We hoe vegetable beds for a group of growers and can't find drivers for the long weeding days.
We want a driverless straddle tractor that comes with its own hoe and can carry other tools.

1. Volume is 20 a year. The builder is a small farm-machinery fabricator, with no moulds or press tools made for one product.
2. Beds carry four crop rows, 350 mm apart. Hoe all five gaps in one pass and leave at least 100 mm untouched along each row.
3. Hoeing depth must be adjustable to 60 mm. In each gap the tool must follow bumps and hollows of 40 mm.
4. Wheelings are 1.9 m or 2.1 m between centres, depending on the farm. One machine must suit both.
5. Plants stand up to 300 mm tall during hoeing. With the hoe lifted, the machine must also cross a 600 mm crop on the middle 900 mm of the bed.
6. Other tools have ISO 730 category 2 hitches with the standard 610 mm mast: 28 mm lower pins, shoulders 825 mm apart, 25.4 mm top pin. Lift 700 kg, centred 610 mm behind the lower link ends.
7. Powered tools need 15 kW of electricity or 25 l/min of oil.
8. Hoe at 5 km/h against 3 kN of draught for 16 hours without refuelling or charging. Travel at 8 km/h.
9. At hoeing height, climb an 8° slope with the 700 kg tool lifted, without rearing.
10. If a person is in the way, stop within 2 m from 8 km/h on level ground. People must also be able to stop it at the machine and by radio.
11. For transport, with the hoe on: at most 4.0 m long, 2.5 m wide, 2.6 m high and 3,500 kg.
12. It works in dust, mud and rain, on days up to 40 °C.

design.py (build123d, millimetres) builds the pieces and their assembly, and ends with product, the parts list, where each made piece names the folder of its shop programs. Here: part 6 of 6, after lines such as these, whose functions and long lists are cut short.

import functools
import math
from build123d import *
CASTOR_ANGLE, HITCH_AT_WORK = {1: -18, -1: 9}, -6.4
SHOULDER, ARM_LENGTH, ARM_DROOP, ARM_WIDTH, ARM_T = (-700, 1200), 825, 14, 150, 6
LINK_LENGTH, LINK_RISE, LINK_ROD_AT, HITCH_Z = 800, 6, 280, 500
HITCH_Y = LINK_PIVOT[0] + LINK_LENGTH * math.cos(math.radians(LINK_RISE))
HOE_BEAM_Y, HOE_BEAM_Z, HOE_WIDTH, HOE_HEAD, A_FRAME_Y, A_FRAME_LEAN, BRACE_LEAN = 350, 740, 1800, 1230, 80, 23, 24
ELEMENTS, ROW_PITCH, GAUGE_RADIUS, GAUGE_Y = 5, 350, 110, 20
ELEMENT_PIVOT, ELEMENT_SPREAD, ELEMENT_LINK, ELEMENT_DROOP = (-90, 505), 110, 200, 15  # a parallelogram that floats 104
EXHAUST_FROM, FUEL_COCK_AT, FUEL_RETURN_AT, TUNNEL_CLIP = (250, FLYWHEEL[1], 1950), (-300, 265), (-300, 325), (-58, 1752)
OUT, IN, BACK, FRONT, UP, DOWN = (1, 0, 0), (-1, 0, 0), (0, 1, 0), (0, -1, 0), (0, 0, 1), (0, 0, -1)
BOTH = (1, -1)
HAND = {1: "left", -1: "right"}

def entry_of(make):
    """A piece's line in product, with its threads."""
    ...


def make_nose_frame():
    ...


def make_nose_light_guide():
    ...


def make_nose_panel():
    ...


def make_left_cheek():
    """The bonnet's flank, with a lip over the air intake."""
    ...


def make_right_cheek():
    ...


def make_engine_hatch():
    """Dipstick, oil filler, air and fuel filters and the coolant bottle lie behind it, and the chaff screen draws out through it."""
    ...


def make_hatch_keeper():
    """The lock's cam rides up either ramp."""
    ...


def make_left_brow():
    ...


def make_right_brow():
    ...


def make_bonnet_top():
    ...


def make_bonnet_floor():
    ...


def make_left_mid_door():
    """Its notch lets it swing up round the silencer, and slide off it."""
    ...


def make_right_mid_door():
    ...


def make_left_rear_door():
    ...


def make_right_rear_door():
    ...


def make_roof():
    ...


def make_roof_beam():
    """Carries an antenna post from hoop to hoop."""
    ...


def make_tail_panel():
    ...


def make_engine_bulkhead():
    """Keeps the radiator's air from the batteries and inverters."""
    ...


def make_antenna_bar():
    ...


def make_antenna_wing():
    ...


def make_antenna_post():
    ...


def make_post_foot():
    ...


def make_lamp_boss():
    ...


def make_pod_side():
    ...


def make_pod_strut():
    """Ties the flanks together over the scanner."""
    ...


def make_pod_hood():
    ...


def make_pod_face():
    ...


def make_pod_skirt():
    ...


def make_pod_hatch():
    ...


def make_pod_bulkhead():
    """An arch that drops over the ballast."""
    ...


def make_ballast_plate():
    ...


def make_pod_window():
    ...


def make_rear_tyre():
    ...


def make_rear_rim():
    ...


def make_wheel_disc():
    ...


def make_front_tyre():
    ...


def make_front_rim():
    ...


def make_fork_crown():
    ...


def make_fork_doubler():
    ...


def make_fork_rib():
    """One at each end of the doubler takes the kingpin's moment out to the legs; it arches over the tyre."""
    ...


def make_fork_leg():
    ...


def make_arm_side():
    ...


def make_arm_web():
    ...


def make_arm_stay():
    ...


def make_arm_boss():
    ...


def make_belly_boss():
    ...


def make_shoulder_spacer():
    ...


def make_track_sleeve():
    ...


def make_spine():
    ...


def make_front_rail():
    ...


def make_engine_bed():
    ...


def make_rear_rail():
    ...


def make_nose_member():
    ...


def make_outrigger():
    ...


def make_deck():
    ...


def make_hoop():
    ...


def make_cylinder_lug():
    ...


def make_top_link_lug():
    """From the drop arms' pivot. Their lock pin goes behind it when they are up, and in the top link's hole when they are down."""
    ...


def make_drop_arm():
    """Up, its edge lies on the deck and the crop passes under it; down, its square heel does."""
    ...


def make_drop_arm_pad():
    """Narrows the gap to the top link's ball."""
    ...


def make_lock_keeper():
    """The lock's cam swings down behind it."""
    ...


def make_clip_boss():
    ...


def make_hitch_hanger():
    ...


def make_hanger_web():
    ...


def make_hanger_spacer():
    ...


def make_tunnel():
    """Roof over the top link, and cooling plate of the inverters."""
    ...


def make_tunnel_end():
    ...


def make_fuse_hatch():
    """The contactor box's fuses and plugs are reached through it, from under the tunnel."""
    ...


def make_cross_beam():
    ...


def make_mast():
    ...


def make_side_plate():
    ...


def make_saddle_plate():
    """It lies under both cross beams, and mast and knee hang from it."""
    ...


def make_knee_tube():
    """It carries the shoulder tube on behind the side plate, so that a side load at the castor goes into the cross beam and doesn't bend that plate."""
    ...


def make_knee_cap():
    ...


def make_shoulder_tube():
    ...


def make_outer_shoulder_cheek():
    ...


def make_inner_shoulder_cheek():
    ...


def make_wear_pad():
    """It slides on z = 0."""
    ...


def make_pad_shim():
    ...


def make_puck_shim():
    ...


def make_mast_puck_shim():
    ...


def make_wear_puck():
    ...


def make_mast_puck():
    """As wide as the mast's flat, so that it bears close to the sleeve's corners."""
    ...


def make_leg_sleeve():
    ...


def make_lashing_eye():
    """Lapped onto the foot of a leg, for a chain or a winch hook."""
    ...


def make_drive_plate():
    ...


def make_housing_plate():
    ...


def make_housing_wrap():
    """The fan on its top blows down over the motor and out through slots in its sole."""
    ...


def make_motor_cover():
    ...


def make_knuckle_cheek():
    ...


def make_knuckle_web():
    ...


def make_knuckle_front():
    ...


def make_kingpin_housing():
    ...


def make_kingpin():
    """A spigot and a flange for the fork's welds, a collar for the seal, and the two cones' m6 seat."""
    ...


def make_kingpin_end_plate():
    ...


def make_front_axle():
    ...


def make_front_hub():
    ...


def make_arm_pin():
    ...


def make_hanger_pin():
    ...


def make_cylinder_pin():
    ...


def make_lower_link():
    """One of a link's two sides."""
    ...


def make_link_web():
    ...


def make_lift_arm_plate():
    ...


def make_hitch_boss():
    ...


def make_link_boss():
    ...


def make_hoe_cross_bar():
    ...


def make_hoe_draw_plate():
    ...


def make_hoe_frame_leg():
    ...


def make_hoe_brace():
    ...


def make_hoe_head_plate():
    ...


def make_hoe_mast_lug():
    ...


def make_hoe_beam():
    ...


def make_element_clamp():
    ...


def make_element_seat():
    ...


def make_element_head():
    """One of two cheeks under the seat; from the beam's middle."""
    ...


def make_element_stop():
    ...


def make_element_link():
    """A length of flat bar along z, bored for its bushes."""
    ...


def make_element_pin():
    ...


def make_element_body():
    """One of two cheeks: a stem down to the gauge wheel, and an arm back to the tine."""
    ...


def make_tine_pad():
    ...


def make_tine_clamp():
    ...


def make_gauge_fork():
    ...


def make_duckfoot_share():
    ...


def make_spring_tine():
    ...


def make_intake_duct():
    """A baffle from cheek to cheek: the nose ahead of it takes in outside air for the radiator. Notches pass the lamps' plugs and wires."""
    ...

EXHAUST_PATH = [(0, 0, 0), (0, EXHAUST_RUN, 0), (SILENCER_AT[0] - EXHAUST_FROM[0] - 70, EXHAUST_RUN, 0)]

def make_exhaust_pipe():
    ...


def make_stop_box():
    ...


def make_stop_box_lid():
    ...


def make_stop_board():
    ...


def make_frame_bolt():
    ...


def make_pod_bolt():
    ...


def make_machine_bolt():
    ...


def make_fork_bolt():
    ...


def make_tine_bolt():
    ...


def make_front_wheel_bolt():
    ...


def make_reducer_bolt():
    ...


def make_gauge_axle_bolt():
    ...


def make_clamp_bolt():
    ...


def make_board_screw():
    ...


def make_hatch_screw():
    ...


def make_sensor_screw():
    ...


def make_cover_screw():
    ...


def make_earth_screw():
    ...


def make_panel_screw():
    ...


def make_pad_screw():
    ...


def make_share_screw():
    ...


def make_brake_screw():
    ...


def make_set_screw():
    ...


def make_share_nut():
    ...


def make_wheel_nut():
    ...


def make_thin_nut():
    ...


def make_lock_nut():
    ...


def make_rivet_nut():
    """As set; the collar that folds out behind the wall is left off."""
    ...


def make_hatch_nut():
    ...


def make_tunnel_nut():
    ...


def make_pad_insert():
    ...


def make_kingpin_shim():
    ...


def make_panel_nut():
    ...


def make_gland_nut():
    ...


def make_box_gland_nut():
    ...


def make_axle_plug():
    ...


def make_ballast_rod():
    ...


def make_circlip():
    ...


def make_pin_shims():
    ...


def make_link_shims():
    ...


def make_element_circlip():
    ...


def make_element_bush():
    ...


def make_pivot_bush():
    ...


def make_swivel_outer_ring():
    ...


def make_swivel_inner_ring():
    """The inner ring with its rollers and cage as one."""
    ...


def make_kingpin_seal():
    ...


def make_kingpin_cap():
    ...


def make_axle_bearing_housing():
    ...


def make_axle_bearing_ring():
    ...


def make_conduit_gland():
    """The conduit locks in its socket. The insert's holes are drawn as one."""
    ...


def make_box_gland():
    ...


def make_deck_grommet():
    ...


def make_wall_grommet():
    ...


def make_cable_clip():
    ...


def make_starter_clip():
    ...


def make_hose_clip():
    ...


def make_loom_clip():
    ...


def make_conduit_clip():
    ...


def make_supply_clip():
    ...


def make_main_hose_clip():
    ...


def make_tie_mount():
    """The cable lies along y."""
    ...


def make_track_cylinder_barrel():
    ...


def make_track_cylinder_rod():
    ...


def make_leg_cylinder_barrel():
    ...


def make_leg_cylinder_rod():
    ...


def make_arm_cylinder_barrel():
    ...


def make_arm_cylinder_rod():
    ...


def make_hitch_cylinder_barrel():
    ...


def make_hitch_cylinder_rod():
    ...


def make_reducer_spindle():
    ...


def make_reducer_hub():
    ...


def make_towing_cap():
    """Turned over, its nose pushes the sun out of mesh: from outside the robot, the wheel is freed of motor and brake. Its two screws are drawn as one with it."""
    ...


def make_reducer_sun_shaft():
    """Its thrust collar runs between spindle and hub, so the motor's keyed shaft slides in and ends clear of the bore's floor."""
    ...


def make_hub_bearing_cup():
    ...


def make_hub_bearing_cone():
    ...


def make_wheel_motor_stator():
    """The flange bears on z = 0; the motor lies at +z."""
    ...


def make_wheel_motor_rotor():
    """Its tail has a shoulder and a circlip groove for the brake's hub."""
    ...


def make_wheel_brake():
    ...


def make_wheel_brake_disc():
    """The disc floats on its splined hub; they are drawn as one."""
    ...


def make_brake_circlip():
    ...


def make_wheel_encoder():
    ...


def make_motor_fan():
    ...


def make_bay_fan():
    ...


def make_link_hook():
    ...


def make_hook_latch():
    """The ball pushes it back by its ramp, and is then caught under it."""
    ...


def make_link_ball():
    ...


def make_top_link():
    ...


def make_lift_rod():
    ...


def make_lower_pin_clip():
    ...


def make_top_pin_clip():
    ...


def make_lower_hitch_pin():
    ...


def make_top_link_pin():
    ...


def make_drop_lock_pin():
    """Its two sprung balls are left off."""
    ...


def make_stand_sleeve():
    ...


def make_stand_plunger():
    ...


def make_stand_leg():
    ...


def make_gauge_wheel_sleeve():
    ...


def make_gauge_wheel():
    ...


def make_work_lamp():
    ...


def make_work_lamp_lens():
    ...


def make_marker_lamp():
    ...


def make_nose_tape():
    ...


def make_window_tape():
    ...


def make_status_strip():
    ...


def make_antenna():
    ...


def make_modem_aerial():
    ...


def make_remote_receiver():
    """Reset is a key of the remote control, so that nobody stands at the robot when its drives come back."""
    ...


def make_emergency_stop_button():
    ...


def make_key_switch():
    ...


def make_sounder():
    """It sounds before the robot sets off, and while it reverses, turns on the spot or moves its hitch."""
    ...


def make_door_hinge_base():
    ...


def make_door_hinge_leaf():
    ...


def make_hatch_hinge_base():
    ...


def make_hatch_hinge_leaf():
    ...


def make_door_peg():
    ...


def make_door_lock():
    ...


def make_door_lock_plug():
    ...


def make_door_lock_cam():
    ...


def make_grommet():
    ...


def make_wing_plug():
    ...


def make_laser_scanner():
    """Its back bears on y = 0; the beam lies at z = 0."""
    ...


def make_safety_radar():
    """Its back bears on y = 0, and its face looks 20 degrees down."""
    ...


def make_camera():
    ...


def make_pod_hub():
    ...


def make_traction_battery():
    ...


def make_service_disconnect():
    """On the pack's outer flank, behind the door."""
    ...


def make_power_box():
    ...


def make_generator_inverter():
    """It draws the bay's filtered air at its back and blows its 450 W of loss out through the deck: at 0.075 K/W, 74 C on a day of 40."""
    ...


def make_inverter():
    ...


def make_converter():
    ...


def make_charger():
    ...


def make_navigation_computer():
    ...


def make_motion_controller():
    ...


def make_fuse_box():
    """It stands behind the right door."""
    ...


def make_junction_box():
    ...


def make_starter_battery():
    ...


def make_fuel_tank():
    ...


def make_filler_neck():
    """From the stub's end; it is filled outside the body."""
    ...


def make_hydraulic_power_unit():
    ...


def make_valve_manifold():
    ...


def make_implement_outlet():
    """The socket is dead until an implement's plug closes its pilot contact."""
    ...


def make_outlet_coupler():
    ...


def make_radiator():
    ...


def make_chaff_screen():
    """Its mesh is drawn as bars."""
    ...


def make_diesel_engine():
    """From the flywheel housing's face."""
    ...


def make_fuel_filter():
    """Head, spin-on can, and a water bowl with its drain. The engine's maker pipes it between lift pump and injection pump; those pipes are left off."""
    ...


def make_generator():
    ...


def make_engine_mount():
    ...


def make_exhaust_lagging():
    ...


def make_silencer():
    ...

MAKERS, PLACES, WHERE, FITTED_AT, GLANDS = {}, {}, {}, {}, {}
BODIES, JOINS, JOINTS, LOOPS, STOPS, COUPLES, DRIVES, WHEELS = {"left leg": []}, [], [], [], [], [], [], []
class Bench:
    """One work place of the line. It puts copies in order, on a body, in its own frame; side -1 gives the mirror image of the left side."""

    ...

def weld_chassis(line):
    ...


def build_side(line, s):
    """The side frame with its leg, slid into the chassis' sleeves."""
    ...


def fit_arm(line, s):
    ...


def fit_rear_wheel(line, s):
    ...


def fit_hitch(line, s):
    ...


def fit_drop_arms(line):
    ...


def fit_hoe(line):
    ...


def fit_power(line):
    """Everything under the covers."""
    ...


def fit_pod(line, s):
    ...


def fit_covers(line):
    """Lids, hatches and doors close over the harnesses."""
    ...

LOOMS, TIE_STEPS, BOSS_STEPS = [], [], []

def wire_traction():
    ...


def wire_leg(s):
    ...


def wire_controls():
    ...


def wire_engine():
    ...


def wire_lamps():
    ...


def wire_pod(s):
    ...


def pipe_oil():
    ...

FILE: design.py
# ---------------------------------------------------------------- The robot

def build_robot():
    line = Bench("line", "chassis")
    welded = weld_chassis(line)
    for fit in (fit_hitch, build_side, fit_arm, fit_pod):
        for s in BOTH:
            fit(line, s)
    fit_drop_arms(line)
    fit_power(line)
    uncovered = len(line.steps)
    fit_covers(line)
    for wire in (wire_traction, wire_controls, wire_lamps, wire_engine, pipe_oil):
        wire()
    for s in BOTH:
        wire_leg(s)
        wire_pod(s)
    line.steps[uncovered:uncovered] = TIE_STEPS
    line.steps[welded:welded] = BOSS_STEPS
    fit_hoe(line)
    for s in BOTH:
        fit_rear_wheel(line, s)
    return line.steps


def on_both_sides(**moves):
    return {f"{hand} {joint.replace('_', ' ')}": value for joint, value in moves.items() for hand in HAND.values()}


def elements_at(angle):
    return {f"element {k + 1} upper link": angle for k in range(ELEMENTS)}


def arm_rise(angle):
    """How far the legs go out to keep the body level at this angle of the arms."""
    return round(ARM_LENGTH * (math.sin(math.radians(ARM_DROOP + angle)) - math.sin(math.radians(ARM_DROOP))), 1)


def copies(make):
    return [place * make() for place in PLACES[make]]


if __name__ == "__main__":
    order = build_robot()
    assembly = Compound(children=[
        *copies(make_track_sleeve),  # Track sleeve
        *copies(make_spine),  # Spine
        *copies(make_cylinder_lug),  # Cylinder lug
        *copies(make_top_link_lug),  # Top link lug
        *copies(make_front_rail),  # Front rail
        *copies(make_rear_rail),  # Rear rail
        *copies(make_outrigger),  # Outrigger
        *copies(make_engine_bed),  # Engine bed
        *copies(make_hitch_hanger),  # Hitch hanger
        *copies(make_hanger_spacer),  # Hanger spacer
        *copies(make_hanger_web),  # Hanger web
        *copies(make_nose_member),  # Nose member
        *copies(make_deck),  # Deck
        *copies(make_hoop),  # Hoop
        *copies(make_lock_keeper),  # Lock keeper
        *copies(make_door_peg),  # Door peg
        *copies(make_rivet_nut),  # Rivet nut
        *copies(make_link_boss),  # Link boss
        *copies(make_lower_link),  # Lower link
        *copies(make_link_web),  # Link web
        *copies(make_link_hook),  # Link hook
        *copies(make_hook_latch),  # Hook latch
        *copies(make_pivot_bush),  # Pivot bush
        *copies(make_link_shims),  # Link shims
        *copies(make_hanger_pin),  # Hanger pin
        *copies(make_pin_shims),  # Pin shims
        *copies(make_circlip),  # Circlip
        *copies(make_hitch_boss),  # Hitch boss
        *copies(make_lift_arm_plate),  # Lift arm plate
        *copies(make_hitch_cylinder_barrel),  # Hitch cylinder barrel
        *copies(make_hitch_cylinder_rod),  # Hitch cylinder rod
        *copies(make_cylinder_pin),  # Cylinder pin
        *copies(make_lift_rod),  # Lift rod
        *copies(make_side_plate),  # Side plate
        *copies(make_cross_beam),  # Cross beam
        *copies(make_saddle_plate),  # Saddle plate
        *copies(make_mast),  # Mast
        *copies(make_knee_tube),  # Knee tube
        *copies(make_knee_cap),  # Knee cap
        *copies(make_shoulder_tube),  # Shoulder tube
        *copies(make_inner_shoulder_cheek),  # Inner shoulder cheek
        *copies(make_shoulder_spacer),  # Shoulder spacer
        *copies(make_outer_shoulder_cheek),  # Outer shoulder cheek
        *copies(make_puck_shim),  # Puck shim
        *copies(make_wear_puck),  # Wear puck
        *copies(make_mast_puck_shim),  # Mast puck shim
        *copies(make_mast_puck),  # Mast puck
        *copies(make_leg_sleeve),  # Leg sleeve
        *copies(make_lashing_eye),  # Lashing eye
        *copies(make_drive_plate),  # Drive plate
        *copies(make_housing_plate),  # Housing plate
        *copies(make_housing_wrap),  # Housing wrap
        *copies(make_motor_fan),  # Motor fan
        *copies(make_sensor_screw),  # Sensor screw, thread lock
        *copies(make_conduit_gland),  # Conduit gland
        *copies(make_gland_nut),  # Gland nut
        *copies(make_reducer_sun_shaft),  # Reducer sun shaft
        *copies(make_reducer_hub),  # Reducer hub
        *copies(make_reducer_spindle),  # Reducer spindle
        *copies(make_towing_cap),  # Towing cap
        *copies(make_hub_bearing_cup),  # Hub bearing cup
        *copies(make_hub_bearing_cone),  # Hub bearing cone
        *copies(make_reducer_bolt),  # Reducer bolt, thread lock
        *copies(make_wheel_motor_stator),  # Wheel motor stator
        *copies(make_wheel_motor_rotor),  # Wheel motor rotor
        *copies(make_machine_bolt),  # Machine bolt, thread lock
        *copies(make_wheel_brake),  # Wheel brake
        *copies(make_wheel_brake_disc),  # Wheel brake disc
        *copies(make_brake_screw),  # Brake screw, thread lock
        *copies(make_brake_circlip),  # Brake circlip
        *copies(make_wheel_encoder),  # Wheel encoder
        *copies(make_hatch_screw),  # Hatch screw, thread lock
        *copies(make_wear_pad),  # Wear pad
        *copies(make_pad_insert),  # Pad insert
        *copies(make_pad_shim),  # Pad shim
        *copies(make_pad_screw),  # Pad screw, thread lock
        *copies(make_leg_cylinder_barrel),  # Leg cylinder barrel
        *copies(make_leg_cylinder_rod),  # Leg cylinder rod
        *copies(make_track_cylinder_barrel),  # Track cylinder barrel
        *copies(make_track_cylinder_rod),  # Track cylinder rod
        *copies(make_arm_side),  # Arm side
        *copies(make_arm_web),  # Arm web
        *copies(make_belly_boss),  # Belly boss
        *copies(make_arm_stay),  # Arm stay
        *copies(make_arm_boss),  # Arm boss
        *copies(make_arm_pin),  # Arm pin
        *copies(make_arm_cylinder_barrel),  # Arm cylinder barrel
        *copies(make_arm_cylinder_rod),  # Arm cylinder rod
        *copies(make_kingpin_housing),  # Kingpin housing
        *copies(make_knuckle_web),  # Knuckle web
        *copies(make_knuckle_cheek),  # Knuckle cheek
        *copies(make_knuckle_front),  # Knuckle front
        *copies(make_front_axle),  # Front axle
        *copies(make_front_hub),  # Front hub
        *copies(make_front_rim),  # Front rim
        *copies(make_front_tyre),  # Front tyre
        *copies(make_front_wheel_bolt),  # Front wheel bolt, thread lock
        *copies(make_axle_bearing_ring),  # Axle bearing ring
        *copies(make_axle_bearing_housing),  # Axle bearing housing
        *copies(make_set_screw),  # Set screw, thread lock
        *copies(make_fork_crown),  # Fork crown
        *copies(make_fork_doubler),  # Fork doubler
        *copies(make_kingpin),  # Kingpin
        *copies(make_fork_rib),  # Fork rib
        *copies(make_fork_leg),  # Fork leg
        *copies(make_fork_bolt),  # Fork bolt, thread lock
        *copies(make_axle_plug),  # Axle plug
        *copies(make_swivel_outer_ring),  # Swivel outer ring
        *copies(make_swivel_inner_ring),  # Swivel inner ring
        *copies(make_kingpin_seal),  # Kingpin seal
        *copies(make_kingpin_shim),  # Kingpin shim
        *copies(make_kingpin_end_plate),  # Kingpin end plate
        *copies(make_kingpin_cap),  # Kingpin cap
        *copies(make_pod_side),  # Pod side
        *copies(make_pod_bulkhead),  # Pod bulkhead
        *copies(make_pod_hood),  # Pod hood
        *copies(make_pod_skirt),  # Pod skirt
        *copies(make_pod_face),  # Pod face
        *copies(make_hatch_nut),  # Hatch nut
        *copies(make_window_tape),  # Window tape
        *copies(make_pod_window),  # Pod window
        *copies(make_emergency_stop_button),  # Emergency stop button
        *copies(make_panel_nut),  # Panel nut
        *copies(make_safety_radar),  # Safety radar
        *copies(make_laser_scanner),  # Laser scanner
        *copies(make_camera),  # Camera
        *copies(make_pod_hub),  # Pod hub
        *copies(make_work_lamp),  # Work lamp
        *copies(make_work_lamp_lens),  # Work lamp lens
        *copies(make_thin_nut),  # Thin nut
        *copies(make_pod_strut),  # Pod strut
        *copies(make_cover_screw),  # Cover screw, thread lock
        *copies(make_ballast_rod),  # Ballast rod
        *copies(make_ballast_plate),  # Ballast plate
        *copies(make_lock_nut),  # Lock nut
        *copies(make_pod_bolt),  # Pod bolt, thread lock
        *copies(make_drop_arm),  # Drop arm
        *copies(make_drop_arm_pad),  # Drop arm pad
        *copies(make_drop_lock_pin),  # Drop lock pin
        *copies(make_valve_manifold),  # Valve manifold
        *copies(make_frame_bolt),  # Frame bolt, thread lock
        *copies(make_implement_outlet),  # Implement outlet
        *copies(make_outlet_coupler),  # Outlet coupler
        *copies(make_navigation_computer),  # Navigation computer
        *copies(make_panel_screw),  # Panel screw, thread lock
        *copies(make_motion_controller),  # Motion controller
        *copies(make_junction_box),  # Junction box
        *copies(make_fuse_box),  # Fuse box
        *copies(make_generator_inverter),  # Generator inverter
        *copies(make_stop_box),  # Stop box
        *copies(make_box_gland),  # Box gland
        *copies(make_box_gland_nut),  # Box gland nut
        *copies(make_stop_board),  # Stop board
        *copies(make_board_screw),  # Board screw
        *copies(make_engine_bulkhead),  # Engine bulkhead
        *copies(make_wall_grommet),  # Wall grommet
        *copies(make_engine_mount),  # Engine mount
        *copies(make_diesel_engine),  # Diesel engine
        *copies(make_fuel_filter),  # Fuel filter
        *copies(make_generator),  # Generator
        *copies(make_radiator),  # Radiator
        *copies(make_chaff_screen),  # Chaff screen
        *copies(make_intake_duct),  # Intake duct
        *copies(make_tunnel),  # Tunnel
        *copies(make_tunnel_end),  # Tunnel end
        *copies(make_tunnel_nut),  # Tunnel nut
        *copies(make_inverter),  # Inverter
        *copies(make_converter),  # Converter
        *copies(make_charger),  # Charger
        *copies(make_earth_screw),  # Earth screw
        *copies(make_deck_grommet),  # Deck grommet
        *copies(make_traction_battery),  # Traction battery
        *copies(make_service_disconnect),  # Service disconnect
        *copies(make_power_box),  # Power box
        *copies(make_starter_battery),  # Starter battery
        *copies(make_exhaust_pipe),  # Exhaust pipe
        *copies(make_exhaust_lagging),  # Exhaust lagging
        *copies(make_hydraulic_power_unit),  # Hydraulic power unit
        *copies(make_fuel_tank),  # Fuel tank
        *copies(make_silencer),  # Silencer
        *copies(make_stop_box_lid),  # Stop box lid
        *copies(make_fuse_hatch),  # Fuse hatch
        *copies(make_nose_frame),  # Nose frame
        *copies(make_bonnet_floor),  # Bonnet floor
        *copies(make_bonnet_top),  # Bonnet top
        *copies(make_left_cheek),  # Left cheek
        *copies(make_left_brow),  # Left brow
        *copies(make_right_cheek),  # Right cheek
        *copies(make_right_brow),  # Right brow
        *copies(make_hatch_keeper),  # Hatch keeper
        *copies(make_nose_tape),  # Nose tape
        *copies(make_nose_light_guide),  # Nose light guide
        *copies(make_nose_panel),  # Nose panel
        *copies(make_status_strip),  # Status strip
        *copies(make_marker_lamp),  # Marker lamp
        *copies(make_engine_hatch),  # Engine hatch
        *copies(make_hatch_hinge_base),  # Hatch hinge base
        *copies(make_hatch_hinge_leaf),  # Hatch hinge leaf
        *copies(make_door_lock),  # Door lock
        *copies(make_door_lock_plug),  # Door lock plug
        *copies(make_door_lock_cam),  # Door lock cam
        *copies(make_tail_panel),  # Tail panel
        *copies(make_bay_fan),  # Bay fan
        *copies(make_key_switch),  # Key switch
        *copies(make_sounder),  # Sounder
        *copies(make_filler_neck),  # Filler neck
        *copies(make_left_mid_door),  # Left mid door
        *copies(make_door_hinge_base),  # Door hinge base
        *copies(make_door_hinge_leaf),  # Door hinge leaf
        *copies(make_right_mid_door),  # Right mid door
        *copies(make_antenna_bar),  # Antenna bar
        *copies(make_antenna_wing),  # Antenna wing
        *copies(make_lamp_boss),  # Lamp boss
        *copies(make_antenna_post),  # Antenna post
        *copies(make_post_foot),  # Post foot
        *copies(make_antenna),  # Antenna
        *copies(make_wing_plug),  # Wing plug
        *copies(make_grommet),  # Grommet
        *copies(make_roof),  # Roof
        *copies(make_roof_beam),  # Roof beam
        *copies(make_modem_aerial),  # Modem aerial
        *copies(make_remote_receiver),  # Remote receiver
        *copies(make_motor_cover),  # Motor cover
        *copies(make_pod_hatch),  # Pod hatch
        *copies(make_left_rear_door),  # Left rear door
        *copies(make_right_rear_door),  # Right rear door
        *copies(make_tie_mount),  # Tie mount
        *copies(make_clip_boss),  # Clip boss
        *copies(make_hose_clip),  # Hose clip
        *copies(make_cable_clip),  # Cable clip
        *copies(make_conduit_clip),  # Conduit clip
        *copies(make_supply_clip),  # Supply clip
        *copies(make_starter_clip),  # Starter clip
        *copies(make_main_hose_clip),  # Main hose clip
        *copies(make_loom_clip),  # Loom clip
        *copies(make_hoe_beam),  # Hoe beam
        *copies(make_hoe_draw_plate),  # Hoe draw plate
        *copies(make_hoe_cross_bar),  # Hoe cross bar
        *copies(make_hoe_frame_leg),  # Hoe frame leg
        *copies(make_hoe_brace),  # Hoe brace
        *copies(make_hoe_head_plate),  # Hoe head plate
        *copies(make_hoe_mast_lug),  # Hoe mast lug
        *copies(make_stand_sleeve),  # Stand sleeve
        *copies(make_stand_leg),  # Stand leg
        *copies(make_stand_plunger),  # Stand plunger
        *copies(make_gauge_fork),  # Gauge fork
        *copies(make_element_body),  # Element body
        *copies(make_tine_pad),  # Tine pad
        *copies(make_gauge_wheel),  # Gauge wheel
        *copies(make_gauge_wheel_sleeve),  # Gauge wheel sleeve
        *copies(make_gauge_axle_bolt),  # Gauge axle bolt
        *copies(make_spring_tine),  # Spring tine
        *copies(make_duckfoot_share),  # Duckfoot share
        *copies(make_share_screw),  # Share screw
        *copies(make_share_nut),  # Share nut
        *copies(make_tine_clamp),  # Tine clamp
        *copies(make_tine_bolt),  # Tine bolt
        *copies(make_element_seat),  # Element seat
        *copies(make_element_head),  # Element head
        *copies(make_element_stop),  # Element stop
        *copies(make_element_link),  # Element link
        *copies(make_element_bush),  # Element bush
        *copies(make_element_pin),  # Element pin
        *copies(make_element_circlip),  # Element circlip
        *copies(make_element_clamp),  # Element clamp
        *copies(make_clamp_bolt),  # Clamp bolt, thread lock
        *copies(make_link_ball),  # Link ball
        *copies(make_lower_hitch_pin),  # Lower hitch pin
        *copies(make_lower_pin_clip),  # Lower pin clip
        *copies(make_top_link),  # Top link
        *copies(make_top_link_pin),  # Top link pin
        *copies(make_top_pin_clip),  # Top pin clip
        *copies(make_rear_tyre),  # Rear tyre
        *copies(make_rear_rim),  # Rear rim
        *copies(make_wheel_disc),  # Wheel disc
        *copies(make_wheel_nut),  # Wheel nut
    ])

    product = {
        "name": "Trektor autonomous agricultural weeding robot",
        "yearly": 20,
        "pieces": {title: entry_of(make) for title, make in MAKERS.items()},
        "bodies": BODIES,
        "joins": JOINS,
        "joints": JOINTS,
        "stops": STOPS,
        "loops": LOOPS,
        "couples": COUPLES,
        "drives": DRIVES,
        # An implement of 700 kg, 610 behind the link ends, leaves a fifth of the robot's weight on the castors. The spring brakes stop it at 0.24 g;
        # the controller ramps the speed at 0.1 g, reverses at 2 km/h at most, and gives the peak torque only against draught.
        # With that load it would rear on 14 degrees at this height and on 10 fully raised. So the controller weighs castors and implement by the rams'
        # pressure sensors and reads the slope from the inertial unit: it keeps 4 degrees in hand (slopes of 10 here, 6 raised), stops the legs going out
        # and the climb beyond that, and cuts ramp and reversing speed as it nears it, to 0.03 g and 0.5 km/h. Raised and laden on the flat, a brake stop
        # from 2 km/h in reverse can lift the centre of mass 16 mm, and it takes 20 to tip
        "tools": [{"on": "Hoe cross bar-1", "at": [0, HITCH_Y + A_FRAME_Y, HITCH_Z], "payload_kg": 700}],
        "rolls": {"along": list(FRONT), "wheels": WHEELS},
        "digs": [f"{piece}-{k + 1}" for piece in ("Duckfoot share", "Spring tine") for k in range(ELEMENTS)],
        "order": order,
        # 96 V, floating: two batteries (120 A each) and the generator's inverter (156 A) feed the contactor box, and the controller keeps the draw within that.
        #   Behind the contactors: the wheel inverters (90 A, fused 100), the pump inverter (115 A, fused 125) and the implement outlet (156 A, fused 160).
        #   Ahead of them, fused 25: the charger (16 A), whose mains earth is bonded to the deck, and, by the key switch's relay, the converter (7 A).
        # 24 V, 25 A: the converter feeds the fuse box behind the right door; its circuits go through the junction box to computer, controller, stop board, receiver, lamps, tail fans and the two pod hubs.
        # The stop loop's two channels run through the four buttons, both scanners (ahead), four radars (from the pods along the flanks and drive wheels,
        # from the tail over the implement) and the radio stop. The stop board latches off until Reset is pressed on the remote control.
        #   SAFE, 4 A, fused 5: the contactors' coils (1 A) and, through the controller, the valves and the engine's run signal (3 A).
        #   BRAKES, 4.5 A, fused 6.3: through the contactor box to the torque enable of all four inverters, and to each wheel's brake (1.7 A) and motor fan (0.5 A).
        # 12 V: the engine's alternator (55 A) charges the starter battery through the starter's cable, and feeds the radiator fan (20 A).
        # Each wheel inverter drives its motor, brake and fan and reads its encoder through the leg loom; the manifold reads each cylinder's encoder.
        "harnesses": [loom.entry for loom in LOOMS],
        "show": [
            {"move": {"roll": 300, "left lower link": HITCH_AT_WORK, **elements_at(ELEMENT_DROOP), **{f"{HAND[s]} castor": -CASTOR_ANGLE[s] for s in BOTH}}, "seconds": 0.7},
            {"move": {"roll": 1300, **{f"gauge wheel {k + 1}": round(math.degrees(1000 / GAUGE_RADIUS)) for k in range(ELEMENTS)}}, "seconds": 1.6},
            {"move": {"left lower link": 24, **elements_at(0)}, "seconds": 1},
            {"move": {"roll": 1800, **on_both_sides(track=200)}, "seconds": 1.5},
            *({"move": on_both_sides(leg=arm_rise(angle), arm=angle), "seconds": 0.5, "steady": True} for angle in (6, 12, 18, 24)),
        ],
        "spec": {"grams": 2905000, "volts": 96, "use": "vehicle, outdoor",
                 "loads": [{"on": "Duckfoot share-3", "newtons": 1500, "way": list(BACK)}, {"on": "Antenna wing-1", "newtons": 500, "way": list(DOWN)}],  # a stone, a hand
                 "flows": [{"of": "gas", "bar": 0.1, "in": list(Vector(EXHAUST_FROM) + (0, 5, 0)), "out": list(Vector(EXHAUST_FROM) + EXHAUST_PATH[-1] - (5, 0, 0)), "bore": 32}]},
    }
